**Riser cage for a 1U server: two PCIe cards and an M.2 drive**

**Who and why**
- For data-centre operators. A 1U server is too low for upright expansion cards.
- Technicians must be able to lift out the whole cage in the aisle.

**What it holds**
- One full-height x16 card and one low-profile x8 card, up to 167.65 mm long.
- One M.2 22110 drive, M key.
- PCIe sizes: key 59.05 ±0.25 mm from the bracket's outer face; 14.47 mm free on the component side, 2.67 mm behind; full-height connector opening at least 89.9 x 12.06 mm.
- Power from 12 V: 75 W per slot, 8.25 W for the drive.

**Fixed by the server**
- Lid underside 35.75 mm above the latch plate; motherboard 0.5 mm below the plate's top.
- Latch plate 0.8 mm thick, set in a cut-out of the motherboard and slotted for a 2.7 mm stud with a 1 x 4 mm cross pin.
- Motherboard socket for a 1.57 mm board edge with five tongues; chassis guides at rear and front.

**Targets**
- Room: 210 x 300 mm in plan. Mass: under 300 g without cards.
- Pushing in a card takes up to 94 N (x16) or 56 N (x8); the board may give 0.5 mm at the socket.
- Removal without tools or loose parts. Left locked by mistake, the cage withstands a 30 N pull.
- Fans blow front to rear and carry off 160 W at 15 K rise. Empty slots are covered, with at least a quarter of the opening left open.
- The cage earths to the lid.

**Business**
- 50,000 a year; factory cost under $40 without the drive.
- We are a server-enclosure maker with moulding, machining, casting, laser cutting, presswork, welding and plating in house or nearby, and the usual electronics assemblers and hardware distributors.

# The design

**Two cards in 35.75 mm**

A card needs 14.47 mm in front, 1.57 mm for itself and 2.67 mm behind: 18.71 mm. Two stacked on one side of a riser need 37.4 mm, more than the lid allows. So the riser board stands upright and the cards point away from each other, sharing the same height. The full-height card lies with its components up, the low-profile card with its components down.

I measure x from the board's middle, y from the outside of the rear wall and z from the motherboard. The latch plate's top is then at 0.5 and the lid at 36.25.

**The drive goes on edge beside the board**

Laid flat outside the low-profile card, the drive would add its 22 mm to a cage 189 mm wide and break the 210 mm limit. Stood on edge along the board it fits between z 11.4 and 33.4.

A steel spine wall runs between board and drive, and its insulating film ends 4.25 mm from the board's face. A low M.2 socket would put the drive into the wall, so I take the 8.5 mm one, which seats the drive at 6.6 mm.

**Two rear walls that overlap**

The toe of the full-height card's bracket needs a pocket at the spine. The frame's rear wall and the low-profile wall overlap there, 2.0 mm apart. A 0.2 mm embossed pad and a 0.2 mm slot cover leave 1.6 mm for the 0.86 mm bracket and its kicked toe. One folded sheet cannot supply both walls where they overlap, so the low-profile side is a separate bracket screwed to the frame.

Beside the card's bracket, each window's lower flange stops 5 mm short of the ear, because a PCIe bracket is 21.59 mm wide over its first 4.56 mm.

**Steel, and how thick**

The sheet parts take about 250 cm². In 1.0 mm steel that is 195 g of a total near 250 g; 1.5 mm would bring the cage near 350 g and over the limit. Aluminium of equal stiffness would be 1.4 mm thick and half the weight, but the mass target is already met and the cost target favours steel. All three folded parts use the same pre-galvanised 1.0 mm strip and need no plating afterwards.

**A board pushed from both sides**

Five M3 screws hold the board, but the x16 card pushes it with 94 N between them. Three embossed bosses therefore stand 0.1 mm behind it: one on the spine wall and two on a step bracket. That bracket ties the low-profile bracket's long arm to the frame and steps outward to pass the M.2 socket.

The x8 card pushes the other way. Behind its socket the board has a crest that rises to z 35.7, and the top plate's edge stands 0.1 mm behind that crest.

**A latch that stays in the cage**

The server's slotted plate calls for a stud with a cross pin. A stud fixed at locking depth would stick out more than 3 mm below the foot and could scratch the motherboard as the cage comes down. Mine is sprung: at rest its point is flush with the foot's underside.

Pressed 3.8 mm, the pin's top stands 0.4 mm under the plate; a quarter turn locks it. The spring has 0.5 mm wire, a 6.7 mm mean diameter and four active coils, so its rate is 0.45 N/mm. From 15 mm free it gives 2.9 N at 8.6 mm and 4.6 N when pressed.

The raised cap would stand in the drive's way during a drive change. With the cage out of the server, the pin can be turned into a detent under the sleeve. That parks the cap 2.35 mm down, 0.45 mm below the drive's edge.

The technician lifts the cage by the spine, where the top plate's edge is hemmed over 76 mm.

**Lid, covers and air**

Six pips 0.25 mm high set the gap to the lid. Six tongues in the top plate carry 0.35 mm dimples, so the lid bends each by 0.1 mm and earths the frame. Over the low-profile window a 0.1 mm stainless strip has five fingers that the lid presses down by 0.4 mm.

Heat of 160 W at 15 K rise needs 160 / (1.2 x 1005 x 15) = 0.009 m³/s, or 9 l/s. The slot covers are therefore perforated, and rows of holes run along the rear walls. The covers snap in with curled hooks and need no screws.

**Making 50,000 a year**

The frame has a dozen bend lines. Laser cutting and a press brake would pay for each of them in labour, 50,000 times over; a progressive die pays once. The die asks for one thickness, inside radii of 0.8 mm or more, reliefs at bend ends and threads in drawn collars. Both brackets, the covers and the shield strip are also made in progressive dies. The brackets are tumbled to take off sharp edges.

The latch's screw and sleeve are cold headed, which wastes less steel than turning. The cap is moulded over the screw's head, and the spring is coiled from stainless wire. Film and pads are die-cut from adhesive-backed sheet. The riser is a twelve-layer board with hard-gold fingers, reflowed on both faces.

Card sockets, M.2 socket, drive, standoffs, screws and cross pin are catalogue parts.

**Order of assembly**

1. Clinch the standoffs into the frame and stick on the wall film.
2. Build screw, spring, sleeve and pin into one unit and press it into the foot. Add the pads.
3. Weld the step bracket and shield strip to the low-profile bracket, clinch in its standoff, and screw it to the frame.
4. Solder the board, set it with gauge cards and screw it down.
5. Park the cap, fit the drive and its screw, then release the cap.
6. Snap in the covers and fit the ear screws.

**Check against the brief**

- **Card space:** met. There are 16.7 and 16.6 mm on the component sides (14.47 needed) and 2.96 mm behind each card (2.67 needed). Cards 167.65 mm long end by about y 172, before the hem at 176. The low-profile bracket's top ends in a plain edge, because a lip folded down from it would come within 0.8 mm of that card's back; whether the edge is stiff enough without one has to be tested.
- **Key position:** 59.05 mm nominal on both sockets. The ±0.25 mm is to be tested; the board's holes give 0.1 mm of adjustment each way.
- **Full-height opening:** met. 98.5 mm long, 12.4 mm high at its narrowest, for 89.9 x 12.06.
- **Power:** missed for now; the 12 V supply is to be tested. The drive runs on 3.3 V, and the converter that makes this from 12 V is not modelled. The riser board must carry one before release, for the drive's 8.25 / 3.3 = 2.5 A and the slots' 3.3 V pins; its place and heat have to be worked out, and its output tested under full load.
- **Board give:** to be tested. I estimate 0.4 mm at the x16 socket and 0.1 mm at the x8; the first leaves little reserve.
- **Removal:** met. Press, quarter turn, lift; nothing comes loose.
- **30 N pull when locked:** to be tested. With the pull straight above the latch, the foot's leg sees 30 x 9.2 / (14 x 1² / 6) = 118 MPa, and soft galvanised steel yields from about 140. A pull at the hem's edge, 33.3 mm to the side, or further along the spine tips the cage and can add to that. How much the guides then carry has to be worked out, and the leg widened if it would yield. With the lid off, the cage can rise about 0.4 mm against the spring before the screw's head stops it.
- **Covers:** met. About 30% open on the long one and 28% on the short one, where 25% is asked. The 15 K rise is to be tested.
- **Earthing:** to be tested. The tongues' 0.1 mm press is no more than normal bending tolerance, and at about 230 MPa they are well past the 140 where yield can start, so they may set and lose contact. They must be made longer or of spring steel, with higher dimples for more travel. The shield fingers have more travel.
- **Lid height:** met at nominal sizes only. The pips and the touch pad both reach 36.25, with nothing in hand; only sprung contacts stand higher. The folding tolerances have to be added up and the top plate lowered to suit, or the lid may bind.
- **Server's socket and guides:** not shown. The board has its five tongues and the frame a guide at each end, but their places have to be checked against the server's drawings.
- **Room:** met. 189 x 270 mm of 210 x 300.
- **Mass:** met. About 250 g, limit 300.
- **Cost:** not costed. One thickness for the folded parts, pre-galvanised strip, dies, cold heading and catalogue hardware serve it, but the $40 still needs quotes, first for the twelve-layer board.

One limit remains: only the 110 mm drive length has a standoff, and changing the drive means taking out the cage first, and then a long low-profile card, which blocks the drive's swing.

design.py (build123d, millimetres) builds the pieces and their assembly, and ends with product, the parts list, where each made piece names the folder of its shop programs. Its other words: bodies: what moves as one, the first standing still; joins: how the copies of a body hold; joints: a tree, each at 0 in the pose drawn; after: joints that move first; flexible: thin and springy; stops: copies that meet at the end of a range; springs: their two ends; order: each copy with the way it comes from, and how far; show: about six seconds of the product at work; stands: false if it is held, hung or bolted down; mounted: what a wall, door or bench holds; comes_out: pulls right out; part_of: the larger machine; yearly: how many are made in a year; spec: the ratings, loads, sizes and flows of such a product; turn: leaves its place by turning; aside: pushed off its place meanwhile; tools: tool points with their payload. Part 1 of 2:

FILE: design.py
"""PCIe riser cage for a 1U server: a full-height slot, a low-profile slot and an M.2 drive.

x = 0 is the middle of the riser board, y = 0 the outside of the full-height window, z = 0 the underside of the foot pad.
"""
from math import radians, sqrt, tan

from build123d import *


# Stock
SHEET, BEND_R = 1.0, 1.0
R = BEND_R + SHEET
STRIP, SHIELD_T, FILM, PAD_T = 0.2, 0.1, 0.25, 0.5
BOARD_T = 1.57
FACE = BOARD_T / 2

# PCIe card and bracket
KEY_FROM_BRACKET = 59.05
FULL_SEAT, LOW_SEAT = 108.3, 67.5  # board to the seat of the bracket's flange
BRACKET_W, SCREW_FROM_BRACKET = 18.42, 5.08
BRACKET_HEAD_ROOM = 5  # from the seat to the lower flanges: a PCIe bracket is 21.59 wide for its first 4.56
TOE_POCKET = 1.6  # bracket 0.86, the kick of its toe 0.44, and play
CARD_OFF_CENTRE = BRACKET_W / 2 - 2.84 + FACE
SOCKET_W, SOCKET_H, SLOT_W, SLOT_DEPTH = 7.5, 11, 1.78, 7.6
KEY_FROM_END, CONTACT_PITCH, X16, X8 = 14.5, 1.0, 82, 49  # contacts a row
PEG_HOLE, PEG_PAST_CONTACTS = 2.35, 1.65  # a PCIe socket's two locating holes

# Frame
TOP, RAIL_Z, FLANGE_W = 36, 12.8, 6
WINDOW_H, CORNER_H = 14.2, 12.4  # the windows narrow where they run round into the ears, and still pass a port of 12.06
FULL_Z, FULL_END_X = 24.7, -8.6
HAUNCH_X, HAUNCH_H = -22, 12.6  # the rails deepen at their root, behind the blank
FULL_EAR_X, FULL_EAR_Y = -FACE - FULL_SEAT, -13.5
FULL_SCREW = (SHEET - SCREW_FROM_BRACKET, FULL_Z - BRACKET_W / 2)
RAIL_HOLE_X, RAIL_PITCH, RAIL_HOLE_W, RAIL_HOLES = -102.8, 3.9, 2.3, 25
VENT_AT, VENT_PITCH, VENT_W = (-100, 29), 5.2, 4
VENTS_IN_ROW = (9, 10, 12, 13, 14, 15, 16, 16)
TONGUE_AT, TONGUE_PITCH, TONGUE_ANGLE, TONGUE_COUNT, TONGUE_L = (-94.7, 7.2), 15.3, 35, 6, 11.5
DIMPLE, PIP, PIP_AT = (1.4, 0.35), (1, 0.25), 14  # the lid presses each tongue's dimple down until it rests on the pips
HEM_X, HEM_Y, HEM_R, HEM_L = -18, (176, 252), 0.8, 4  # beyond the cards' end, the edge that the cage is lifted by is hemmed under
TOE_PAD_AT, TOE_PAD, TOE_PAD_H = (-2.2, 21.6), (5.2, 6.6, 0.8), 0.2
TOE_SLOT_AT = (FULL_END_X + 1.9, 26.2)
EAR_HOLES, TOUCH_AT, TOP_SLOT = [(-109.8, 8), (-109.3, 19.3)], (-23, 42.5), (-9.7, 16, 4.6, 19)
BACKING_D, BACKING_GAP = 2.2, 0.1  # bosses and an edge of sheet stand close behind the board where cards are pushed in
STANDOFF_D, SHORT_STANDOFF, LONG_STANDOFF = 4.2, 3, 4  # self-clinching standoffs M3
TAB_X = FACE + SHORT_STANDOFF  # outside of the two tabs that carry the low-profile bracket
SPINE_X = FACE + LONG_STANDOFF  # outside of the spine wall
SPINE_Y, SPINE_Z = (119.5, 248.5), 10
SPINE_WINDOW = (236.2, 24.7, 12.4, 15)
STEP_X, STEP_Y = 12.1, (106, 116.4)
STEP_SCREW = (111.2, 30.6)
LEG_Y, FOOT_X = (215, 229), 18
FOOT_TOP = PAD_T + SHEET
FRONT_Y, GUIDE_Z, GUIDE_BOSS, GUIDE_HOLE = 256.5, 21.8, (5.2, 0.5), 2.5
LOW_TAB_Y, LOW_TAB_Z = (11.5, 20.5), 5
BRACKET_SCREWS = [(16, 8.7), (16, 28)]
TAB_MOUNT, PLATE_MOUNT = (38.5, 28), (38.5, 9.5)
SPINE_MOUNTS = [(127, 30.4), (205.6, 30.4), (205.6, 16)]
COLLAR_H, SMALL_COLLAR_H, CLEAR_M3 = 1.1, 0.5, 3.4

# Low-profile bracket; the toe of a full-height card lies between the two walls
LOW_Y, LOW_Z = SHEET + TOE_PAD_H + TOE_POCKET + STRIP, 24
LOW_START_X, LOW_WINDOW_X = 2.5, 4.6  # the window ends 2 short of the blank, which leaves a stronger post
LOW_TOP = TOP - SHIELD_T
LOW_EAR_X, LOW_EAR_Y = FACE + LOW_SEAT, -11
LOW_SCREW = (LOW_Y + SHEET - SCREW_FROM_BRACKET, LOW_Z - BRACKET_W / 2)
LOW_HOLE_X, LOW_PITCH = 10.5, 4
LOW_TOP_HOLES, LOW_TOP_SLOT = [(16, 17.2), (39, 11.3)], (9, 24, 2.4, 17)
LOW_EDGE_X = 13  # the top's edge over the card stays flat: a lip would take the room behind the card
GUSSET_X = 28  # where the lower flange starts to widen toward its tab
SIDE_Y, SIDE_END_Y = (11.5, 44.5), 104.6
SIDE_HOLES = [(92, 19.8), (100.6, 18.6)]
KEEPER_END_X, KEEPER_Z = -8.2, (21, 27)  # it ends 0.5 short of a full-height card's edge
SHIELD_X, SHIELD_SLITS, SHIELD_WINDOWS = 34.5, (4.2, 24.7), 13.2
FINGER_ROOT_Y, FINGER_RISE, FINGER_L, FINGER_R = 9, 8, 4.5, 1  # the fingers' rise toward the lid
TIP_ANGLE, TIP_L = 65, 1.8

# Blanks; the shape of the hooks behind the wall
HOOK_R, HOOK_W, HOOK_ANGLE, HOOK_PRELOAD = 2.5, 4, 140, 0.1
HOOK_ROOT = WINDOW_H / 2 + HOOK_PRELOAD - sqrt(HOOK_R**2 - (HOOK_R - STRIP - SHEET) ** 2)
NOTCH_Z, TAB_Z, GRIP_H, GRIP_R = 4.6, 7.7, 11, 1.2
BLANK_VENT, BLANK_VENT_ROWS = (4.85, 3.1), 3.8
LONG_TABS, LONG_VENTS, LONG_HOLES = (-87.7, 26.6, 3), (-97.4, 5.35, 14), (-102.5, -19.6)  # rows are first x, pitch, count
SHORT_TABS, SHORT_HOOKS, SHORT_VENTS, SHORT_HOLES = (17.6, 15.3, 3), (10, 15.3, 4), (20, 5.55, 8), (64.6,)

# Board, in y and z
BOARD_Y, BOARD_Z, BOARD_TOP, BOARD_CREST = (24, 244.5), 4.3, 34.5, 35.7
CREST_Y = (47, 105)
TONGUES, TONGUE_W, NOTCH_TOP = (125.3, 145.5, 166.7, 186.8, 206.9), 17.6, 9.3
BEVEL_DEPTH, BEVEL_ANGLE = 1.1, 20
BOARD_MOUNTS, MOUNT_D = [TAB_MOUNT, PLATE_MOUNT, *SPINE_MOUNTS], 3.2
FULL_KEY = (SHEET + TOE_PAD_H + KEY_FROM_BRACKET, FULL_Z - CARD_OFF_CENTRE)  # the x16 socket on the far face
LOW_KEY = (LOW_Y + SHEET + KEY_FROM_BRACKET, LOW_Z + CARD_OFF_CENTRE)
STEP_BACKINGS, SPINE_BACKING = [(66, 19.5), (84, 19.5)], (129.5, FULL_KEY[1])

# M.2 22110, M key
DRIVE_L, DRIVE_W, DRIVE_T = 110, 22, 0.8
DRIVE_EDGE_W, DRIVE_EDGE_L, DRIVE_KEY = 19.85, 4, 6.125
DRIVE_AT, CONTROLLER_AT = (113.8, 22.4), (18.6, 0)
M2_SOCKET_H, M2_SEAT, SWING = 8.5, 6.6, 20  # the drive goes in at this slant
DRIVE_X, NOTCH_D = FACE + M2_SEAT, 3.5
SEAT_D, SEAT_COLLAR = 5.4, (3.3, 0.6)  # M.2 standoff
DRIVE_SCREW = (DRIVE_AT[0] + DRIVE_L, DRIVE_AT[1])
M2_PEGS = [(1.75, -10, 1.1), (1.75, 10, 1.6)]  # the socket's locating holes, from the middle of the drive's edge

# Captive quarter-turn screw; its cross pin locks under a slotted plate of the server, 0.8 thick
CAPTIVE_AT, STROKE = (13.5, 222.2), 3.8
SLEEVE_D, SLEEVE_H, FLANGE_D, FLANGE_H = 5.9, 5.3, 7.6, 0.5
SLEEVE_SHANK, FOOT_HOLE, SLEEVE_BORE = 5.7, 5.6, 3
STUD_D, STUD_L, HEAD_D, HEAD_H = 2.7, STROKE + SLEEVE_H + SHEET, 6.3, 1.7
POINT_D, POINT_L, PIN_D, PIN_L = 1.5, 0.9, 1, 4
KEYWAY_L, KEYWAY_W, KEYWAY_DEPTH, DETENT_W, DETENT_DEPTH = 4.3, 1.2, 2.6, 0.9, 0.25
PIN_Z = KEYWAY_DEPTH - PIN_D / 2 - STUD_L  # from the head
PARKED = KEYWAY_DEPTH - DETENT_DEPTH
SOCKET_AF, SOCKET_DEPTH = 2.5, 1  # hexagon socket
CAP_D, CAP_H, CAP_HOLE, CAP_FLUTES = 8.5, 2.7, 4, 12
SPRING_D, SPRING_WIRE, SPRING_FREE = 7.2, 0.5, 15
SPRING_Z, SPRING_L = FOOT_TOP + FLANGE_H, SLEEVE_H - FLANGE_H + STROKE

X, Y, Z = Vector(1, 0, 0), Vector(0, 1, 0), Vector(0, 0, 1)
CUT = Mode.SUBTRACT
UP = (Align.CENTER, Align.CENTER, Align.MIN)
DOWN = (Align.CENTER, Align.CENTER, Align.MAX)


def at_x(x):
    """Sketch plane in y and z that faces +x."""
    return Plane.YZ.offset(x)


def at_y(y):
    """Sketch plane in x and z that faces -y."""
    return Plane.XZ.offset(-y)


def at_z(z):
    return Plane.XY.offset(z)


def row(first, pitch, count):
    return [first + i * pitch for i in range(count)]


def facing(x, at, way=1):
    """Place on the plane at x, with its z axis toward +x or -x."""
    return Location(Plane((x, *at), x_dir=Y, z_dir=way * X))


def outline(*corners):
    """Face from corners (u, v) and rounded corners (u, v, radius)."""
    with BuildSketch() as face:
        Polygon(*[c[:2] for c in corners], align=None)
        for u, v, radius in (c for c in corners if len(c) == 3):
            fillet(face.vertices().sort_by_distance((u, v, 0))[0], radius)
    return face.sketch


def bend(start, run, heading, toward, angle=90, leg=0, t=SHEET, r=BEND_R):
    """Sheet whose outer face leaves the line from start along run, turns from heading toward one side, and runs on by leg."""
    with BuildPart() as part:
        with BuildSketch(Plane(start, x_dir=heading, z_dir=heading.cross(toward))):
            with BuildLine():
                arc = CenterArc((0, r + t), r + t / 2, -90, angle)
                if leg:
                    PolarLine(arc @ 1, leg, angle)
            trace(line_width=t)
        extrude(amount=run.length, dir=run.normalized())
    return part.part


def collar(place, d=3, h=COLLAR_H):
    """Drawn and tapped collar that rises from a sheet's face."""
    with Locations(place):
        Cylinder((d + SHEET) / 2, h, align=UP)
        Cylinder(d / 2, 2 * max(h, SHEET), mode=CUT)


def emboss(places, d, h):
    """Round bosses with walls at 45 degrees that rise from a sheet's face."""
    with Locations(*places):
        Cone(d / 2 + h, d / 2, h, align=UP)
        with Locations((0, 0, -SHEET)):
            Cone(d / 2 + h, d / 2, h, align=UP, mode=CUT)


def rail_holes(xs, y, z, width=RAIL_HOLE_W, side=1):
    """Vent holes that start at height z in a wall and run through its upper (1) or lower (-1) bend."""
    with Locations(*[(x, y, z) for x in xs]):
        Box(width, R, 2 * R, align=(Align.CENTER, Align.MIN, Align.MIN if side > 0 else Align.MAX), mode=CUT)


TONGUE_PLACES = [Pos(TONGUE_AT[0] + i * TONGUE_PITCH, TONGUE_AT[1]) * Rot(0, 0, TONGUE_ANGLE) for i in range(TONGUE_COUNT)]
DIMPLES, PIPS = ([place * Pos(0, y, TOP) for place in TONGUE_PLACES] for y in (0, PIP_AT))
SPINE_BOSS, STEP_BOSS = ((BACKING_D, x - SHEET - FACE - BACKING_GAP) for x in (SPINE_X, TAB_X))
SPINE_BOSS_PLACE, STEP_BOSS_PLACES = facing(SPINE_X - SHEET, SPINE_BACKING, -1), [facing(TAB_X - SHEET, at, -1) for at in STEP_BACKINGS]
FRAME_COLLARS = [facing(FULL_EAR_X + SHEET, FULL_SCREW), *[facing(TAB_X - SHEET, at, -1) for at in BRACKET_SCREWS]]
GUIDE_PLACE = Location(at_y(FRONT_Y - SHEET)) * Pos(0, GUIDE_Z)
TOE_PLACE = Location(Plane((TOE_PAD_AT[0], SHEET, TOE_PAD_AT[1]), x_dir=X, z_dir=Y))
SINK_PLACE, SINK_D, SINK_HOLE = facing(STEP_X, STEP_SCREW), 4.3, 2.9
LOW_COLLAR = facing(LOW_EAR_X - SHEET, LOW_SCREW, -1)
STEP_COLLAR, SPARE_COLLAR = facing(STEP_X - 2 * SHEET, STEP_SCREW, -1), facing(TAB_X - SHEET, SIDE_HOLES[0], -1)

def make_frame():
    left, right, notch_x = FULL_EAR_X + R, 2, -4
    sill, lintel = FULL_Z - WINDOW_H / 2, FULL_Z + WINDOW_H / 2
    crown, floor = TOP - R, RAIL_Z + R
    top_x, flange_x, tab_x, spine_x = left + 0.2, FULL_EAR_X + BRACKET_HEAD_ROOM, TAB_X - R, SPINE_X - R
    low, high, neck_x = FULL_Z - CORNER_H / 2, FULL_Z + CORNER_H / 2, left + 1.6
    ear_y, ear_z, tip_y = SHEET - R, 12.5, FULL_EAR_Y + R
    crest_x = -FACE - BACKING_GAP  # this edge backs the board's crest behind the x8 socket
    lip_y, guide_w = (250.5, 253.5), 3.7
    with BuildPart() as frame:
        # Top plate
        with BuildSketch(at_z(TOP)):
            add(outline(
                (top_x, R), (notch_x, R), (notch_x, 5, 1), (-1.1, 7.5, 1), (-1.1, SIDE_Y[0], 0.5), (tab_x, SIDE_Y[0]),
                (tab_x, SIDE_Y[1]), (crest_x, SIDE_Y[1], 0.5), (crest_x, STEP_Y[0], 0.5), (STEP_X - R, STEP_Y[0]),
                (STEP_X - R, STEP_Y[1]), (1.5, STEP_Y[1], 1), (1.5, SPINE_Y[0], 1), (spine_x, SPINE_Y[0]),
                (spine_x, SPINE_Y[1]), (1.5, SPINE_Y[1], 0.5), (1.5, lip_y[0], 0.5), (SPINE_X, lip_y[0]), (SPINE_X, lip_y[1]),
                (guide_w, lip_y[1], 0.5), (guide_w, FRONT_Y - R), (-guide_w, FRONT_Y - R), (-guide_w, lip_y[1], 0.5),
                (-5.5, lip_y[1], 0.5), (-5.5, FRONT_Y, 1), (HEM_X, FRONT_Y, 2), (HEM_X, 161, 30), (-105.8, 71.5, 5),
                (-105.8, 27, 3), (-113, 21, 3), (-113, 3.3, 1), (top_x, 3.3, 0.5)))
            with Locations(TOP_SLOT[:2]):
                RectangleRounded(*TOP_SLOT[2:], 1, mode=CUT)
        extrude(amount=-SHEET)
        add(bend((HEM_X, HEM_Y[0], TOP), (HEM_Y[1] - HEM_Y[0]) * Y, -X, -Z, 180, HEM_L, r=HEM_R))

        # Rear wall with the window for a full-height PCIe bracket, 120 x 18.42 x 0.86
        add(bend((top_x, R, TOP), (notch_x - top_x) * X, -Y, -Z))
        with BuildSketch(at_y(0)):
            half = [(left, CORNER_H / 2), (neck_x, CORNER_H / 2, 1), (neck_x + 1.3, WINDOW_H / 2, 1),
                    (HAUNCH_X - 4, WINDOW_H / 2, 2), (HAUNCH_X, HAUNCH_H / 2, 2), (FULL_END_X, HAUNCH_H / 2, 0.8)]
            window = [(x, FULL_Z + side * z, *r) for side in (1, -1) for x, z, *r in half[::side]]
            add(outline((left, crown), *window, (left, floor), (right, floor), (right, 27.3, 0.5), (notch_x, 27.3, 3), (notch_x, crown)))
            with Locations(TOE_SLOT_AT):
                SlotOverall(7, 1.5, rotation=90, mode=CUT)
        extrude(amount=-SHEET)
        for sink, mode in ((0, Mode.ADD), (SHEET, CUT)):  # embossed pad that bears on the bracket's toe
            with BuildSketch(Plane(TOE_PLACE).offset(-sink)):
                RectangleRounded(*TOE_PAD)
                offset(amount=TOE_PAD_H)
            extrude(amount=TOE_PAD_H, taper=45, mode=mode)
        add(bend((flange_x, 0, floor), (right - flange_x) * X, -Z, Y))
        with BuildSketch(at_z(RAIL_Z)):
            add(outline((flange_x, R), (right, R), (right, FLANGE_W + R, 0.5), (-0.5, FLANGE_W + R, 0.5), (-0.5, LOW_TAB_Y[0], 0.5), (tab_x, LOW_TAB_Y[0]),
                        (tab_x, LOW_TAB_Y[1]), (-7, LOW_TAB_Y[1], 2), (-7, FLANGE_W, 2), (flange_x, FLANGE_W, 1)))
        extrude(amount=SHEET)

        # Ear: seat of the card's flange, and pointed guide for the chassis
        for z0, z1 in ((floor, low), (high, crown)):
            add(bend((left, SHEET, z0), (z1 - z0) * Z, -X, -Y))
        with BuildSketch(at_x(FULL_EAR_X)):
            add(outline((ear_y, crown), (ear_y, TOP, 0.5), (tip_y + 0.6, TOP), (tip_y, TOP - 0.6), (tip_y, ear_z), (ear_y, ear_z, 0.5), (ear_y, low),
                        (tip_y + 1.2, low, 1), (tip_y + 1.2, lintel, 1.5), (ear_y - 2, lintel, 1), (ear_y, high)))
        extrude(amount=SHEET)
        add(bend((FULL_EAR_X + SHEET, tip_y, ear_z), (TOP - 0.6 - ear_z) * Z, -Y, -X))
        with BuildSketch(at_y(FULL_EAR_Y)):
            tip_x = FULL_EAR_X + SHEET - R
            add(outline((tip_x, TOP - 0.6), (tip_x - 0.6, TOP), (-117, TOP, 1), (-117, 25.2, 2), (tip_x - 1, ear_z, 0.5), (tip_x, ear_z)))
        extrude(amount=-SHEET)

        # Tabs for the low-profile bracket and the board
        add(bend((tab_x, LOW_TAB_Y[0], RAIL_Z + SHEET), (LOW_TAB_Y[1] - LOW_TAB_Y[0]) * Y, X, -Z))
        add(bend((tab_x, SIDE_Y[0], TOP), (SIDE_Y[1] - SIDE_Y[0]) * Y, X, -Z))
        with BuildSketch(at_x(TAB_X)):
            low_tab_z = RAIL_Z + SHEET - R
            add(outline((LOW_TAB_Y[0], low_tab_z), (LOW_TAB_Y[0], LOW_TAB_Z, 3), (LOW_TAB_Y[1], LOW_TAB_Z, 3), (LOW_TAB_Y[1], low_tab_z)))
            add(outline((SIDE_Y[0], crown), (SIDE_Y[0], 22.5, 2), (SIDE_Y[1], 22.5, 2), (SIDE_Y[1], crown)))
            with Locations(TAB_MOUNT):
                Circle(STANDOFF_D / 2, mode=CUT)
        extrude(amount=-SHEET)
        for place in FRAME_COLLARS:
            collar(place)

        # Tab for the step bracket
        add(bend((STEP_X - R, STEP_Y[0], TOP), (STEP_Y[1] - STEP_Y[0]) * Y, X, -Z))
        with BuildSketch(at_x(STEP_X)):
            add(outline((STEP_Y[0], crown), (STEP_Y[0], 26.4, 1), (STEP_Y[0] + 2.2, 24.4, 1), (STEP_Y[1] - 2.2, 24.4, 1), (STEP_Y[1], 26.4, 1), (STEP_Y[1], crown)))
        extrude(amount=-SHEET)
        with Locations(SINK_PLACE):
            CounterSinkHole(SINK_HOLE / 2, SINK_D / 2, SHEET, 90)

        # Spine wall, leg and foot
        add(bend((spine_x, SPINE_Y[0], TOP), (SPINE_Y[1] - SPINE_Y[0]) * Y, X, -Z))
        with BuildSketch(at_x(SPINE_X)):
            add(outline((SPINE_Y[0], crown), (SPINE_Y[0], SPINE_Z, 2), (LEG_Y[0], SPINE_Z, 1), (LEG_Y[0], PAD_T + R), (LEG_Y[1], PAD_T + R),
                        (LEG_Y[1], SPINE_Z, 1), (SPINE_Y[1], SPINE_Z, 2), (SPINE_Y[1], crown)))
            with Locations(SPINE_WINDOW[:2]):
                RectangleRounded(*SPINE_WINDOW[2:], 2, mode=CUT)
            with Locations(*SPINE_MOUNTS):
                Circle(STANDOFF_D / 2, mode=CUT)
            with Locations(DRIVE_SCREW):
                Circle(SEAT_D / 2, mode=CUT)
        extrude(amount=-SHEET)
        emboss([SPINE_BOSS_PLACE], *SPINE_BOSS)
        add(bend((SPINE_X - SHEET, LEG_Y[0], PAD_T + R), (LEG_Y[1] - LEG_Y[0]) * Y, -Z, X))
        with BuildSketch(at_z(PAD_T)):
            heel_x = SPINE_X - SHEET + R
            add(outline((heel_x, LEG_Y[0]), (FOOT_X, LEG_Y[0], 3), (FOOT_X, LEG_Y[1], 3), (heel_x, LEG_Y[1])))
            with Locations(CAPTIVE_AT):
                Circle(FOOT_HOLE / 2, mode=CUT)
        extrude(amount=SHEET)

        # Front guide and lip
        add(bend((-guide_w, FRONT_Y - R, TOP), 2 * guide_w * X, Y, -Z))
        with BuildSketch(at_y(FRONT_Y)):
            half = [(guide_w, crown), (guide_w, 31, 1), (4.5, 30, 1), (4.5, 18.6, 1), (1, 14.6, 1)]
            add(outline(*half, *[(-c[0], *c[1:]) for c in reversed(half)]))
        extrude(amount=SHEET)
        emboss([GUIDE_PLACE], *GUIDE_BOSS)
        with Locations(GUIDE_PLACE):
            Cylinder(GUIDE_HOLE / 2, 2 * SHEET, mode=CUT)
        add(bend((SPINE_X, lip_y[0], TOP), (lip_y[1] - lip_y[0]) * Y, X, -Z, 45, 1.5))

        # Dimples, vents and openings
        emboss(DIMPLES, *DIMPLE)
        emboss(PIPS, *PIP)
        holes = row(RAIL_HOLE_X, RAIL_PITCH, RAIL_HOLES)
        rail_holes(holes, 0, lintel + 1.2)
        rail_holes(holes[1:3] + holes[5:16] + holes[18:24], 0, sill - 1.2, side=-1)
        rail_holes([holes[0] + SHEET / 2], 0, sill - 1.2, RAIL_HOLE_W - SHEET, -1)  # narrower, to leave a web where the flange starts
        rail_holes([holes[i] + RAIL_PITCH / 2 for i in (3, 16)], 0, sill - 1.2, 5, -1)
        with BuildSketch(at_z(TOP)):
            with Locations(*[(VENT_AT[0] + i * VENT_PITCH, VENT_AT[1] + j * VENT_PITCH) for j, n in enumerate(VENTS_IN_ROW) for i in range(n)]):
                RectangleRounded(VENT_W, VENT_W, 0.5)
            with Locations(*EAR_HOLES):
                Circle(1.7)
            with Locations(*TONGUE_PLACES):  # tongues that earth the cage on the server's lid
                add(outline((-3.4, TONGUE_L, 0.6), (-3.4, -3.3, 2.5), (3.4, -3.3, 2.5), (3.4, TONGUE_L, 0.6),
                            (2, TONGUE_L, 0.6), (2, -2, 1.5), (-2, -2, 1.5), (-2, TONGUE_L, 0.6)))
            add(outline((-25.5, 27, 3), (-18.5, 27, 3), (-17, 33.5, 2), (-5, 33.5, 3), (-5, 41, 3), (-25.5, 41, 5)))  # opening beside the touch pad
        extrude(amount=-SHEET, mode=CUT)
    return frame.part


def low_top(start_x, end_x):
    """Top of the low-profile bracket and of the shield on it; the bend to the wall runs from start_x to end_x."""
    edge_x, relief_y = TAB_X + R, LOW_Y + R + 1.2
    with BuildSketch() as top:
        add(outline((start_x, LOW_Y + R), (end_x, LOW_Y + R), (end_x, relief_y, 0.5), (LOW_EAR_X - 0.5, relief_y, 1), (LOW_EAR_X - 0.5, 11.5, 3),
                    (36, 14.5, 30), (20, 20.5, 9), (16, 34, 2), (LOW_EDGE_X, 35, 0.5), (LOW_EDGE_X, SIDE_Y[1], 1), (edge_x, SIDE_Y[1]), (edge_x, SIDE_Y[0] - 1.5, 0.5), (start_x, SIDE_Y[0] - 1.5, 1)))
        with Locations(*LOW_TOP_HOLES):
            Circle(1.6, mode=CUT)
        with Locations(LOW_TOP_SLOT[:2]):
            SlotOverall(LOW_TOP_SLOT[3], LOW_TOP_SLOT[2], rotation=90, mode=CUT)
    return top.sketch


LOW_BEND_X = (4, LOW_EAR_X - R - 0.2)


def make_low_profile_bracket():
    right, inner_y = LOW_EAR_X - R, LOW_Y + SHEET
    sill = LOW_Z - WINDOW_H / 2
    crown, floor = LOW_TOP - R, RAIL_Z + R
    low, high, neck_x = LOW_Z - CORNER_H / 2, LOW_Z + CORNER_H / 2, right - 1
    flange_x, flange_y, tab_x = (TAB_X + 0.2, LOW_EAR_X - BRACKET_HEAD_ROOM), LOW_Y + FLANGE_W, TAB_X + R
    ear_y, rim_y, notch_y = inner_y - R, LOW_EAR_Y + R, LOW_TAB_Y[1] + 1.1
    keeper_y = inner_y + TOE_POCKET + R  # where the keeper's bend starts
    lug_y, lug_z, rim_z = (-4.5, -0.6), 31.2, (18, 33)
    seat_y, neck_r = -7, (1.8, 3)  # the screw's seat joins the rim by a neck between two wide radii, which bears the screw's torque
    with BuildPart() as bracket:
        with BuildSketch(at_z(LOW_TOP)):
            add(low_top(*LOW_BEND_X))
        extrude(amount=-SHEET)

        # Wall with the window for a low-profile PCIe bracket, 79.2 x 18.42 x 0.86
        add(bend((LOW_BEND_X[0], LOW_Y + R, LOW_TOP), (LOW_BEND_X[1] - LOW_BEND_X[0]) * X, -Y, -Z))
        with BuildSketch(at_y(LOW_Y)):
            half = [(right, CORNER_H / 2), (neck_x, CORNER_H / 2, 0.5), (neck_x - 1.3, WINDOW_H / 2, 0.5),
                    (LOW_WINDOW_X + 1.6, WINDOW_H / 2, 1.5), (LOW_WINDOW_X, HAUNCH_H / 2 - 1, 2)]
            window = [(x, LOW_Z - side * z, *r) for side in (1, -1) for x, z, *r in half[::side]]
            add(outline((0, crown - 0.2, 0.5), (0, floor + 0.2, 0.5), (flange_x[0], floor + 0.2), (flange_x[0], floor), (right, floor), *window,
                        (right, crown), (LOW_BEND_X[0], crown), (LOW_BEND_X[0], crown - 0.2)))
        extrude(amount=-SHEET)

        # Lower flange; its tab is screwed to the frame and ties the foot of the wall. It starts at the post, without a notch
        add(bend((flange_x[0], LOW_Y, floor), (flange_x[1] - flange_x[0]) * X, -Z, Y))
        with BuildSketch(at_z(RAIL_Z)):
            add(outline((flange_x[0], LOW_Y + R), (flange_x[1], LOW_Y + R), (flange_x[1], LOW_Y + 3.4, 0.5), (LOW_EAR_X, LOW_Y + 3.4, 1), (LOW_EAR_X, flange_y, 1),
                        (GUSSET_X, flange_y, 10), (tab_x + 3, LOW_TAB_Y[1], 3), (tab_x, LOW_TAB_Y[1]), (tab_x, LOW_TAB_Y[0] - 1.5, 0.5), (flange_x[0], LOW_TAB_Y[0] - 1.5, 0.5)))
        extrude(amount=SHEET)
        add(bend((tab_x, LOW_TAB_Y[0], RAIL_Z + SHEET), (LOW_TAB_Y[1] - LOW_TAB_Y[0]) * Y, -X, -Z))
        rail_holes([LOW_HOLE_X + i * LOW_PITCH for i in (0, 3, 4, 5, 6, 9, 10, 11, 12)], LOW_Y, sill - 1.3, side=-1)

        # Ear, with a lug over the card's flange and a stiffening rim; the rim ends below the top
        for z0, z1 in ((floor, low), (high, crown)):
            add(bend((right, inner_y, z0), (z1 - z0) * Z, X, -Y))
        with BuildSketch(at_x(LOW_EAR_X)):
            add(outline((ear_y, LOW_TOP, 0.5), (rim_y, LOW_TOP, 2), (rim_y, rim_z[0]), (seat_y, rim_z[0], neck_r[0]), (seat_y, 11.6, 1.5), (ear_y, 11.6, 1), (ear_y, low),
                        (-6, low, neck_r[1]), (-6, lug_z + R, 1), (lug_y[1] + 1.1, lug_z + R), (lug_y[1] + 1.1, high), (ear_y, high)))
        extrude(amount=-SHEET)
        collar(LOW_COLLAR)
        add(bend((LOW_EAR_X - SHEET, lug_y[0], lug_z + R), (lug_y[1] - lug_y[0]) * Y, -Z, X))
        with BuildSketch(at_z(lug_z)):
            lug_x = LOW_EAR_X - SHEET + R
            add(outline((lug_x, lug_y[0]), (lug_x + 3, lug_y[0], 1.8), (lug_x + 3, lug_y[1], 1.8), (lug_x, lug_y[1])))
        extrude(amount=SHEET)
        add(bend((LOW_EAR_X, rim_y, rim_z[0]), (rim_z[1] - rim_z[0]) * Z, -Y, -X, leg=1.2))

        # Side plate
        add(bend((TAB_X + R, SIDE_Y[0], LOW_TOP), (SIDE_Y[1] - SIDE_Y[0]) * Y, -X, -Z))
        with BuildSketch(at_x(TAB_X)):
            add(outline((SIDE_Y[0], crown), (SIDE_Y[0], KEEPER_Z[1], 1), (keeper_y, KEEPER_Z[1]), (keeper_y, KEEPER_Z[0]),
                        (keeper_y + 1.2, KEEPER_Z[0], 0.5), (keeper_y + 1.2, floor, 0.5), (notch_y, floor, 1), (notch_y, LOW_TAB_Z, 1), (SIDE_Y[1], LOW_TAB_Z, 2), (SIDE_Y[1], 14, 1),
                        (SIDE_END_Y, 14, 2.5), (SIDE_END_Y, 24.2, 2.5), (SIDE_Y[1], 24.2, 1), (SIDE_Y[1], crown)))
            add(outline((24, 7.5, 1), (32.5, 7.5, 1), (32.5, 20, 1), (24, 20, 1)), mode=CUT)
            tab_z = RAIL_Z + SHEET - R
            add(outline((LOW_TAB_Y[0], tab_z), (LOW_TAB_Y[0], LOW_TAB_Z, 4), (LOW_TAB_Y[1], LOW_TAB_Z, 4), (LOW_TAB_Y[1], tab_z)))
            with Locations(*BRACKET_SCREWS, TAB_MOUNT):
                Circle(CLEAR_M3 / 2, mode=CUT)
            with Locations(PLATE_MOUNT, *SIDE_HOLES):
                Circle(STANDOFF_D / 2, mode=CUT)
        extrude(amount=SHEET)

        # Keeper: with the wall it forms the pocket for a low-profile PCIe bracket's toe, and its bend leads the toe in
        add(bend((TAB_X + SHEET, keeper_y, KEEPER_Z[0]), (KEEPER_Z[1] - KEEPER_Z[0]) * Z, -Y, -X, leg=TAB_X + SHEET - R - KEEPER_END_X))
    return bracket.part


def make_step_bracket():
    """Spot welded behind the side plate, and screwed behind the frame's tab; its bosses back the board behind the x16 socket."""
    z0, z1, face_x, lap_y, riser_y = 14.2, 24.8, STEP_X - SHEET, 48, 104.8
    with BuildPart() as step:
        with BuildSketch(at_x(TAB_X)):
            add(outline((lap_y, z0, 2), (riser_y + SHEET - R, z0), (riser_y + SHEET - R, z1), (lap_y, z1, 2)))
            with Locations(SIDE_HOLES[1]):
                Circle(1.5, mode=CUT)
        extrude(amount=-SHEET)
        add(bend((TAB_X - SHEET, riser_y + SHEET - R, z0), (z1 - z0) * Z, Y, X, leg=face_x - TAB_X + SHEET - 2 * R))
        add(bend((face_x - R, riser_y, z0), (z1 - z0) * Z, X, Y))
        with BuildSketch(at_x(face_x)):
            add(outline((riser_y + R, z0), (STEP_Y[1], z0, 3), (STEP_Y[1], 33.6, 1), (riser_y + R + 1, 33.6, 1), (riser_y + R + 1, z1, 0.5), (riser_y + R, z1)))
        extrude(amount=-SHEET)
        emboss(STEP_BOSS_PLACES, *STEP_BOSS)
        collar(SPARE_COLLAR)
        collar(STEP_COLLAR, 2.5, SMALL_COLLAR_H)
    return step.part


def make_shield_spring():
    """Lies on the low-profile bracket. Five fingers rise from it and curl over its edge; the server's lid presses them down by 0.4."""
    x0, x1 = LOW_BEND_X
    up, ahead = Z.rotate(Axis.X, -FINGER_RISE), -Y.rotate(Axis.X, -FINGER_RISE)
    crest = Vector(0, FINGER_ROOT_Y, TOP + FINGER_R) - FINGER_R * up + FINGER_L * ahead
    with BuildPart() as shield:
        with BuildSketch(at_z(TOP)):
            add(low_top(x0, x1))
            with Locations((x0, FINGER_ROOT_Y)):
                Rectangle(LOW_EAR_X, FINGER_ROOT_Y, align=(Align.MIN, Align.MAX), mode=CUT)
        extrude(amount=-SHIELD_T)
        add(bend((x0, FINGER_ROOT_Y, LOW_TOP), (x1 - x0) * X, -Y, Z, FINGER_RISE, FINGER_L, SHIELD_T, FINGER_R))
        add(bend(crest + x0 * X, (x1 - x0) * X, ahead, -up, FINGER_RISE + TIP_ANGLE, TIP_L, SHIELD_T, R))
        with Locations(*[(SHIELD_X + side * x, FINGER_ROOT_Y + 0.2, TOP) for x in SHIELD_SLITS for side in (-1, 1)]):
            Box(0.4, FINGER_ROOT_Y, 3 * R, align=(Align.CENTER, Align.MAX, Align.CENTER), mode=CUT)
        for side in (-1, 1):
            add(bend(crest + (SHIELD_X + side * SHIELD_WINDOWS - 4) * X, 8 * X, ahead, -up, FINGER_RISE + TIP_ANGLE, 0, SHIELD_T, R), mode=CUT)
    return shield.part

def blank(end, grip, tabs, hooks, vents, holes):
    """Snap-in slot cover on the outside of a window: tabs lie on the wall, curled hooks catch behind it.

    Origin at the window's half height, on the wall; tabs are (x, width, half height) and hooks (x, width). The vent bars are flat
    """
    way = 1 if grip > end else -1
    with BuildPart() as cover:
        with BuildSketch(at_y(0)):
            with Locations(((end + grip) / 2, 0)):
                Rectangle(abs(grip - end), 2 * NOTCH_Z)
            with Locations((grip - way * 1.5, 0)):
                Rectangle(3, GRIP_H)
            for x, width, height in tabs:
                with Locations((x, 0)):
                    RectangleRounded(width, 2 * height, 1)
            for x, width in hooks:
                with Locations((x, 0)):
                    Rectangle(width, 2 * HOOK_ROOT)
            with Locations(*[(x, side * BLANK_VENT_ROWS / 2) for x in vents for side in (-1, 1)]):
                RectangleRounded(*BLANK_VENT, 0.3, mode=CUT)
            with Locations(*[(x, 0) for x in holes]):
                Circle(1.7, mode=CUT)
        extrude(amount=STRIP)
        for x, width in hooks:
            curl = min(width, HOOK_W)
            for side in (-1, 1):
                add(bend((x - curl / 2, -STRIP, side * HOOK_ROOT), curl * X, side * Z, Y, HOOK_ANGLE, 0, STRIP, HOOK_R - STRIP))
        add(bend((grip, 0, -GRIP_H / 2), GRIP_H * Z, way * X, -Y, 90, 1.5, STRIP, GRIP_R))
    return cover.part


def make_long_blank():
    groups = row(*LONG_TABS)
    return blank(FULL_END_X, FULL_EAR_X + 0.2,
                 tabs=[(x + side * 5.5, 5.2, TAB_Z) for x in groups for side in (-1, 1)] + [(FULL_END_X - 7.5, 15.4, WINDOW_H / 2)],
                 hooks=[(x, 1.8) for x in groups] + [(x - LONG_TABS[1] / 2, 6.2) for x in groups],
                 vents=row(*LONG_VENTS), holes=LONG_HOLES)


def make_short_blank():
    return blank(LOW_START_X, LOW_EAR_X - 1,
                 tabs=[(x, 6, TAB_Z) for x in row(*SHORT_TABS)] + [(LOW_START_X + 1.2, 3.4, WINDOW_H / 2), (62.4, 4, TAB_Z)],
                 hooks=[(x, 6) for x in row(*SHORT_HOOKS)],
                 vents=row(*SHORT_VENTS), holes=SHORT_HOLES)


def board_outline():
    """Corners of the riser board; the tongues are the server maker's own card edge, 0.6 pitch."""
    corners = [(BOARD_Y[0], BOARD_Z, 1), (TONGUES[0] - 5.8, BOARD_Z, 1), (TONGUES[0] - 5.8, NOTCH_TOP, 1)]
    for y in TONGUES:
        corners += [(y, NOTCH_TOP, 1), (y, BOARD_Z, 0.5), (y + TONGUE_W, BOARD_Z, 0.5), (y + TONGUE_W, NOTCH_TOP, 1)]
    corners[-1] = (TONGUES[-1] + TONGUE_W, SPINE_Z + 1, 1)
    return corners + [(BOARD_Y[1], SPINE_Z + 1, 1), (BOARD_Y[1], BOARD_TOP, 1), (CREST_Y[1], BOARD_TOP, 0.6), (CREST_Y[1], BOARD_CREST, 0.5),
                      (CREST_Y[0], BOARD_CREST, 0.5), (CREST_Y[0], BOARD_TOP, 0.6), (BOARD_Y[0], BOARD_TOP, 1)]


def make_riser_board():
    with BuildPart() as board:
        with BuildSketch():
            add(outline(*board_outline()))
            with Locations(*BOARD_MOUNTS):
                Circle(MOUNT_D / 2, mode=CUT)
            for u, v, d in M2_PEGS:
                with Locations((DRIVE_AT[0] + u, DRIVE_AT[1] + v)):
                    Circle(d / 2, mode=CUT)
            with Locations(*[(key[0] + x, key[1]) for key, count in ((FULL_KEY, X16), (LOW_KEY, X8)) for x in pegs(count)]):
                Circle(PEG_HOLE / 2, mode=CUT)
        extrude(amount=BOARD_T)
        rise = BEVEL_DEPTH * tan(radians(BEVEL_ANGLE))
        with BuildSketch(at_x(TONGUES[0])):
            for z, way in ((0, 1), (BOARD_T, -1)):
                add(outline((BOARD_Z, z), (BOARD_Z + BEVEL_DEPTH, z), (BOARD_Z, z + way * rise)))
        extrude(amount=BOARD_Y[1] - TONGUES[0], mode=CUT)
    return board.part


def contacts(count):
    """Places of a PCIe socket's contacts along the slot, from the key."""
    return [(n - 12.5 if n <= 11 else n - 10.5) * CONTACT_PITCH for n in range(1, count + 1)]


def pegs(count):
    """Places of its two locating pegs."""
    return [0, contacts(count)[-1] + PEG_PAST_CONTACTS]


def card_socket(count):
    """Surface-mount PCIe socket; origin on the board under the key, the card's component side toward -y."""
    length = count + 7
    middle = length / 2 - KEY_FROM_END
    with BuildPart() as socket:
        with Locations((middle, 0)):
            Box(length, SOCKET_W, SOCKET_H, align=UP)
        with BuildSketch(at_x(2 - KEY_FROM_END)):
            half = [(SLOT_W / 2, SOCKET_H - SLOT_DEPTH), (SLOT_W / 2, SOCKET_H - 1), (SLOT_W / 2 + 0.6, SOCKET_H)]
            add(outline(*half, *[(-y, z) for y, z in reversed(half)]))
        extrude(amount=length - 4, mode=CUT)
        Box(SLOT_W, SOCKET_W, SOCKET_H, align=UP)
        with Locations(*[(x, side * 2.3, SOCKET_H) for x in contacts(count) for side in (-1, 1)]):
            Box(0.5, 1.4, 2, align=DOWN, mode=CUT)
        with BuildSketch(*[at_x(x) for x in range(-8, count - 9, 6)]):  # ribs
            add(outline((-SOCKET_W / 2, 0), (-SOCKET_W / 2 - 1.4, 0), (-SOCKET_W / 2 - 1.4, SOCKET_H - 2), (-SOCKET_W / 2, SOCKET_H)))
        extrude(amount=4.8)
        with Locations(*[(x, 0) for x in pegs(count)]):
            Cylinder((PEG_HOLE - 0.15) / 2, 1.3, align=DOWN)
    return socket.part


def make_socket_x16():
    return card_socket(X16)


def make_socket_x8():
    return card_socket(X8)


def make_m2_socket():
    """Origin on the board under the middle of the drive's edge."""
    roof = M2_SEAT + DRIVE_T + 0.05
    with BuildPart() as socket:
        Box(2 * DRIVE_EDGE_L - 0.4, DRIVE_W, M2_SOCKET_H, align=UP)
        with BuildSketch(at_y(0)):
            add(outline((0, M2_SEAT), (DRIVE_EDGE_L, M2_SEAT), (DRIVE_EDGE_L, roof + DRIVE_EDGE_L * tan(radians(SWING))), (0, roof)))
        extrude(amount=(DRIVE_EDGE_W + 0.15) / 2, both=True, mode=CUT)
        with Locations((0, DRIVE_KEY, M2_SEAT)):
            Box(5.2, 1.1, M2_SOCKET_H - M2_SEAT, align=UP)
        for x, y, d in M2_PEGS:
            with Locations((x, y)):
                Cylinder((d - 0.1) / 2, 0.7, align=DOWN)
    return socket.part


def make_m2_drive():
    """Origin under the middle of the contact edge."""
    packages = [(35, 4, 13, 9, 1), (34.6, -4.2, 6.4, 7.4, 1.2), (52.4, -6.4, 8, 4.8, 1.2), (52.4, 0, 7, 4.6, 0.8), (83.6, 0, 13.6, 18, 1.3), (97.8, 0, 13.6, 18, 1.3)]
    packages += [(60.4 + i * 6.1, side * 4.1, 4.3, 7.3, 1.5) for i in range(3) for side in (-1, 1)]
    with BuildPart() as drive:
        with BuildSketch():
            half = [(0, DRIVE_EDGE_W / 2), (DRIVE_EDGE_L, DRIVE_EDGE_W / 2), (DRIVE_EDGE_L, DRIVE_W / 2), (DRIVE_L, DRIVE_W / 2)]
            add(outline(*half, *[(x, -y) for x, y in reversed(half)]))
            with Locations((0, DRIVE_KEY)):
                SlotOverall(7, 1.2, mode=CUT)
            with Locations((DRIVE_L, 0)):
                Circle(NOTCH_D / 2, mode=CUT)
        extrude(amount=DRIVE_T)
        for x, y, length, width, height in packages:
            with Locations((x, y, DRIVE_T)):
                Box(length, width, height, align=UP)
        for x, y, columns, rows in ((49, 6.6, 7, 2), (44.6, 1, 2, 2), (43, -7.6, 4, 2), (43, -3.2, 4, 1), (29.6, -3, 1, 3), (8.6, 0, 1, 6)):
            with Locations((x, y, DRIVE_T)), GridLocations(1.6, 2.4, columns, rows):
                Box(0.9, 1.7, 0.8, align=UP)
    return drive.part


def make_drive_controller():
    """The metal-lidded chip that comes soldered to the drive."""
    with BuildPart() as chip:
        with BuildSketch():
            RectangleRounded(16, 16, 1)
        extrude(amount=1.4)
    return chip.part


def make_wall_film():
    """Insulates the spine wall from the drive and from a low-profile card."""
    z0, z1, y0, y1 = 12.8, 35.3, 125.5, SPINE_Y[1] - 0.2
    with BuildPart() as film:
        with BuildSketch():
            add(outline((y0, z1, 1.5), (y0, z0, 1.5), (LEG_Y[0] + 0.5, z0, 1), (LEG_Y[0] + 0.5, 2.8, 1), (LEG_Y[1] - 0.5, 2.8, 1),
                        (LEG_Y[1] - 0.5, z0, 1), (y1, z0, 1.5), (y1, z1, 1.5)))
            with Locations(SPINE_WINDOW[:2]):
                RectangleRounded(*SPINE_WINDOW[2:], 2, mode=CUT)
            with Locations(DRIVE_SCREW):
                Circle(SEAT_D / 2 + 0.3, mode=CUT)
        extrude(amount=FILM)
    return film.part


def make_foot_pad():
    """Keeps the foot off the motherboard; the server's latch plate stands in its notch."""
    with BuildPart() as pad:
        with BuildSketch():
            x0, x1, y0, y1 = SPINE_X + 1 - CAPTIVE_AT[0], FOOT_X - CAPTIVE_AT[0], LEG_Y[0] - CAPTIVE_AT[1], LEG_Y[1] - CAPTIVE_AT[1]
            add(outline((x0, y0, 1), (x1, y0, 3), (x1, -3.2, 0.5), (-3.2, -3.2, 3), (-3.2, 3.2, 3), (x1 - 1, 3.2, 0.5), (x1 - 1, y1, 2), (x0, y1, 1)))
        extrude(amount=PAD_T)
    return pad.part


def make_touch_pad():
    """Marks where the hand presses the cage."""
    with BuildPart() as pad:
        with BuildSketch():
            add(outline((0, 0, 1), (18.5, 0, 1), (18.5, -7.5, 1), (23, -7.5, 1), (23, 1.5, 1), (21.5, 3, 1), (21.5, 7, 2), (12, 12, 3), (0, 6, 2)))
        extrude(amount=FILM)
    return pad.part


def make_sleeve():
    """Origin on the foot; the knurled shank is pressed into it, and the spring stands on the flange.

    The cross pin rises into the keyway. Turned a quarter below it, the pin rests in the detent and parks the cap under the drive's path.
    """
    with BuildPart() as sleeve:
        Cylinder(SLEEVE_D / 2, SLEEVE_H, align=UP)
        fillet(sleeve.edges().sort_by(Axis.Z)[-1], 0.3)
        Cylinder(FLANGE_D / 2, FLANGE_H, align=UP)
        Cylinder(SLEEVE_SHANK / 2, SHEET, align=DOWN)
        Hole(SLEEVE_BORE / 2)
        with Locations((0, 0, -SHEET)):
            Box(KEYWAY_W, KEYWAY_L, KEYWAY_DEPTH, align=UP, mode=CUT)
            Box(SLEEVE_SHANK, DETENT_W, DETENT_DEPTH, align=UP, mode=CUT)
    return sleeve.part


def make_captive_screw():
    """Origin under the knurled head; the point finds the hole in the server's plate."""
    with BuildPart() as screw:
        Cylinder(HEAD_D / 2, HEAD_H, align=UP)
        fillet(screw.edges().sort_by(Axis.Z)[-1], 0.3)
        Cylinder(STUD_D / 2, STUD_L - POINT_L, align=DOWN)
        with Locations((0, 0, -STUD_L)):
            Cone(POINT_D / 2, STUD_D / 2, POINT_L, align=UP)
        with Locations(Pos(0, 0, PIN_Z) * Rot(90, 0, 0)):
            Cylinder(PIN_D / 2, STUD_D, mode=CUT)
        with BuildSketch(at_z(HEAD_H)):
            RegularPolygon(SOCKET_AF / 2, 6, major_radius=False)
        extrude(amount=-SOCKET_DEPTH, mode=CUT)
    return screw.part


def make_cross_pin():
    """Coiled spring pin, as it sits in its hole."""
    with BuildPart() as pin:
        Cylinder(PIN_D / 2, PIN_L)
        chamfer(pin.edges().filter_by(GeomType.CIRCLE), 0.1)
        Hole(0.3)
    return pin.part


def make_cap():
    """Moulded over the screw's head, open above its socket."""
    with BuildPart() as cap:
        with BuildSketch():
            Circle(CAP_D / 2)
            with PolarLocations(CAP_D / 2 + 0.8, CAP_FLUTES, start_angle=180 / CAP_FLUTES):
                Circle(0.95, mode=CUT)
        extrude(amount=CAP_H, taper=1)
        Hole(CAP_HOLE / 2)
        add(make_captive_screw(), mode=CUT)
    return cap.part


def make_spring():
    with BuildPart() as spring:
        Cylinder(SPRING_D / 2, SPRING_L, align=UP)
        Hole(SPRING_D / 2 - SPRING_WIRE)
    return spring.part


def star(across):
    """Six-lobed drive recess."""
    with BuildSketch() as recess:
        Circle(across / 2)
        with PolarLocations(0.55 * across, 6):
            Circle(0.19 * across, mode=CUT)
    return recess.sketch


def make_screw(length=4):
    """Low-head star-drive screw M3."""
    with BuildPart() as screw:
        Cylinder(2.8, 1.3, align=UP)
        fillet(screw.edges().sort_by(Axis.Z)[-1], 0.5)
        Cylinder(1.5, length, align=DOWN)
        with BuildSketch(at_z(1.3)):
            add(star(2.8))
        extrude(amount=-1.1, mode=CUT)
    return screw.part


def make_drive_screw():
    """Wafer-head star-drive screw M2 x 3."""
    with BuildPart() as screw:
        Cylinder(SEAT_D / 2, 0.9, align=UP)
        fillet(screw.edges().sort_by(Axis.Z)[-1], 0.4)
        Cylinder(1, 3, align=DOWN)
        with BuildSketch(at_z(0.9)):
            add(star(1.7))
        extrude(amount=-0.7, mode=CUT)
    return screw.part


def make_flat_screw():
    """Undercut countersunk star-drive screw M2.5 x 2.5; origin in the top of the head."""
    with BuildPart() as screw:
        Cone(SINK_HOLE / 2, SINK_D / 2, (SINK_D - SINK_HOLE) / 2, align=DOWN)
        Cylinder(1.25, 2.5, align=DOWN)
        with BuildSketch():
            add(star(2))
        extrude(amount=-0.9, mode=CUT)
    return screw.part


def standoff(length, d=STANDOFF_D, thread=3, collar=None):
    """Self-clinching standoff, from the sheet's back."""
    with BuildPart() as part:
        Cylinder(d / 2, length, align=UP)
        if collar:
            Cylinder(collar[0] / 2, length + collar[1], align=UP)
        Hole(thread / 2)
    return part.part


def make_drive_standoff():
    """The drive's earth pad lies on the seat, and the collar centres its notch."""
    return standoff(DRIVE_X - SPINE_X + SHEET, SEAT_D, 2, SEAT_COLLAR)


if __name__ == "__main__":
    screw, short_standoff, long_standoff = make_screw(), standoff(SHORT_STANDOFF), standoff(LONG_STANDOFF)
    head = Pos(*CAPTIVE_AT, SPRING_Z + SPRING_L)
    assembly = Compound(children=[
        Location() * make_frame(),  # Frame-1
        Location() * make_low_profile_bracket(),  # Low-profile bracket-1
        Location() * make_step_bracket(),  # Step bracket-1
        Location() * make_shield_spring(),  # Shield spring-1
        Pos(0, 0, FULL_Z) * make_long_blank(),  # Long blank-1
        Pos(0, LOW_Y, LOW_Z) * make_short_blank(),  # Short blank-1
        facing(-FACE, (0, 0)) * make_riser_board(),  # Riser board-1
        facing(-FACE, FULL_KEY, -1) * make_socket_x16(),  # Socket x16-1
        facing(FACE, LOW_KEY) * make_socket_x8(),  # Socket x8-1
        facing(FACE, DRIVE_AT) * make_m2_socket(),  # M2 socket-1
        facing(DRIVE_X, DRIVE_AT) * make_m2_drive(),  # M2 drive-1
        facing(DRIVE_X + DRIVE_T, DRIVE_AT) * Pos(CONTROLLER_AT) * make_drive_controller(),  # Drive controller-1
        facing(SPINE_X, (0, 0)) * make_wall_film(),  # Wall film-1
        Pos(*CAPTIVE_AT) * make_foot_pad(),  # Foot pad-1
        Pos(*TOUCH_AT, TOP) * make_touch_pad(),  # Touch pad-1
        Pos(*CAPTIVE_AT, FOOT_TOP) * make_sleeve(),  # Sleeve-1
        Pos(*CAPTIVE_AT, SPRING_Z) * make_spring(),  # Spring-1
        head * make_captive_screw(),  # Captive screw-1
        head * make_cap(),  # Cap-1
        head * Pos(0, 0, PIN_Z) * Rot(90, 0, 0) * make_cross_pin(),  # Cross pin-1
        facing(TAB_X, TAB_MOUNT, -1) * short_standoff,  # Short standoff-1
        facing(SPINE_X - SHEET, DRIVE_SCREW) * make_drive_standoff(),  # Drive standoff-1
        *[facing(SPINE_X, at, -1) * long_standoff for at in (*SPINE_MOUNTS, PLATE_MOUNT)],  # Long standoff
        *[facing(-FACE, at, -1) * make_screw(5) for at in BOARD_MOUNTS],  # Board screw
        *[facing(TAB_X + SHEET, at) * screw for at in BRACKET_SCREWS],  # Screw
        facing(FULL_EAR_X, FULL_SCREW, -1) * screw,  # Screw-3
        facing(LOW_EAR_X, LOW_SCREW) * screw,  # Screw-4
        facing(DRIVE_X + DRIVE_T, DRIVE_SCREW) * make_drive_screw(),  # Drive screw-1
        SINK_PLACE * make_flat_screw(),  # Flat screw-1
    ])

STEEL, SPRING_STEEL = "galvanised steel DX51D", "stainless spring steel 301"
M2_PITCH = 0.4
UNDONE = 360 * 4 / M2_PITCH  # degrees that free the drive's screw
DRIVE_PIVOT, DRAWN = [DRIVE_X + DRIVE_T, *DRIVE_AT], 20


def thread(d, pitch, start, end, male=True):
    return {"material": "steel", "threads": [{"male": male, "d": d, "pitch": pitch, "from": [0, 0, start], "to": [0, 0, end]}]}


DRIVE = {"bought": "M.2 22110 NVMe drive 3.3 V 8.25 W", "prop": True}
FRAME_STANDOFFS = ["Short standoff-1", "Long standoff-1", "Long standoff-2", "Long standoff-3"]
product = {
    "name": "PCIe riser cage for a 1U server",
    "yearly": 50000,
    "part_of": "1U rack server",
    "stands": False,
    "mounted": ["Frame-1"],
    "pieces": {
        "Frame": {"folder": "frame", "material": STEEL, "finish": "zinc steel"},
        "Low-profile bracket": {"folder": "low_profile_bracket", "material": STEEL, "finish": "zinc steel"},
        "Step bracket": {"folder": "step_bracket", "material": STEEL, "finish": "zinc steel"},
        "Shield spring": {"folder": "shield_spring", "material": SPRING_STEEL, "finish": "stainless steel", "flexible": True},
        "Long blank": {"folder": "long_blank", "material": SPRING_STEEL, "finish": "stainless steel", "flexible": True},
        "Short blank": {"folder": "short_blank", "material": SPRING_STEEL, "finish": "stainless steel", "flexible": True},
        "Riser board": {"folder": "riser_board", "material": "FR4", "finish": "green plastic"},
        "Wall film": {"folder": "wall_film", "material": "PC V0", "finish": "black plastic"},
        "Foot pad": {"folder": "foot_pad", "material": "PC V0", "finish": "black plastic"},
        "Touch pad": {"folder": "touch_pad", "material": "PC V0", "finish": "#7f9fd0 plastic"},
        "Sleeve": {"folder": "sleeve", "material": "cold-heading steel C10C", "finish": "nickel"},
        "Captive screw": {"folder": "captive_screw", "material": "cold-heading steel C10C", "finish": "nickel"},
        "Cap": {"folder": "cap", "material": "PC-ABS V0", "finish": "#1673b4 plastic"},
        "Spring": {"folder": "spring", "material": "stainless steel 304", "finish": "stainless steel"},
        "Socket x16": {"bought": "PCIe x16 socket, 164 contacts, surface mount, with pegs and solder tabs", "material": "LCP V0", "finish": "black plastic", "grams": 9},
        "Socket x8": {"bought": "PCIe x8 socket, 98 contacts, surface mount, with pegs and solder tabs", "material": "LCP V0", "finish": "black plastic", "grams": 6},
        "M2 socket": {"bought": "M.2 socket, M key, 67 contacts, 8.5 high, surface mount", "material": "LCP V0", "finish": "black plastic", "grams": 2},
        "M2 drive": {**DRIVE, "material": "FR4", "finish": "black plastic", "grams": 12},
        "Drive controller": {**DRIVE, "material": "copper", "finish": "nickel", "grams": 2},
        "Cross pin": {"bought": "coiled spring pin ISO 8750 1 x 4", "material": "stainless steel", "finish": "stainless steel", "grams": 0.02},
        "Short standoff": {"bought": "STANDOFF M3x3"},  # self-clinching, as the long one
        "Long standoff": {"bought": "STANDOFF M3x4"},
        "Drive standoff": {"bought": "self-clinching M.2 standoff M2 x 3.6, seat 5.4, with collar", "finish": "zinc steel", "grams": 0.6,
                           **thread(2, M2_PITCH, DRIVE_X - SPINE_X + SHEET + SEAT_COLLAR[1], 0, male=False)},
        "Screw": {"bought": "low-head star-drive screw M3x4, thread lock patch", "finish": "zinc steel", "grams": 0.4, **thread(3, 0.5, 0, -4)},
        "Board screw": {"bought": "low-head star-drive screw M3x5, thread lock patch", "finish": "zinc steel", "grams": 0.4, **thread(3, 0.5, 0, -5)},
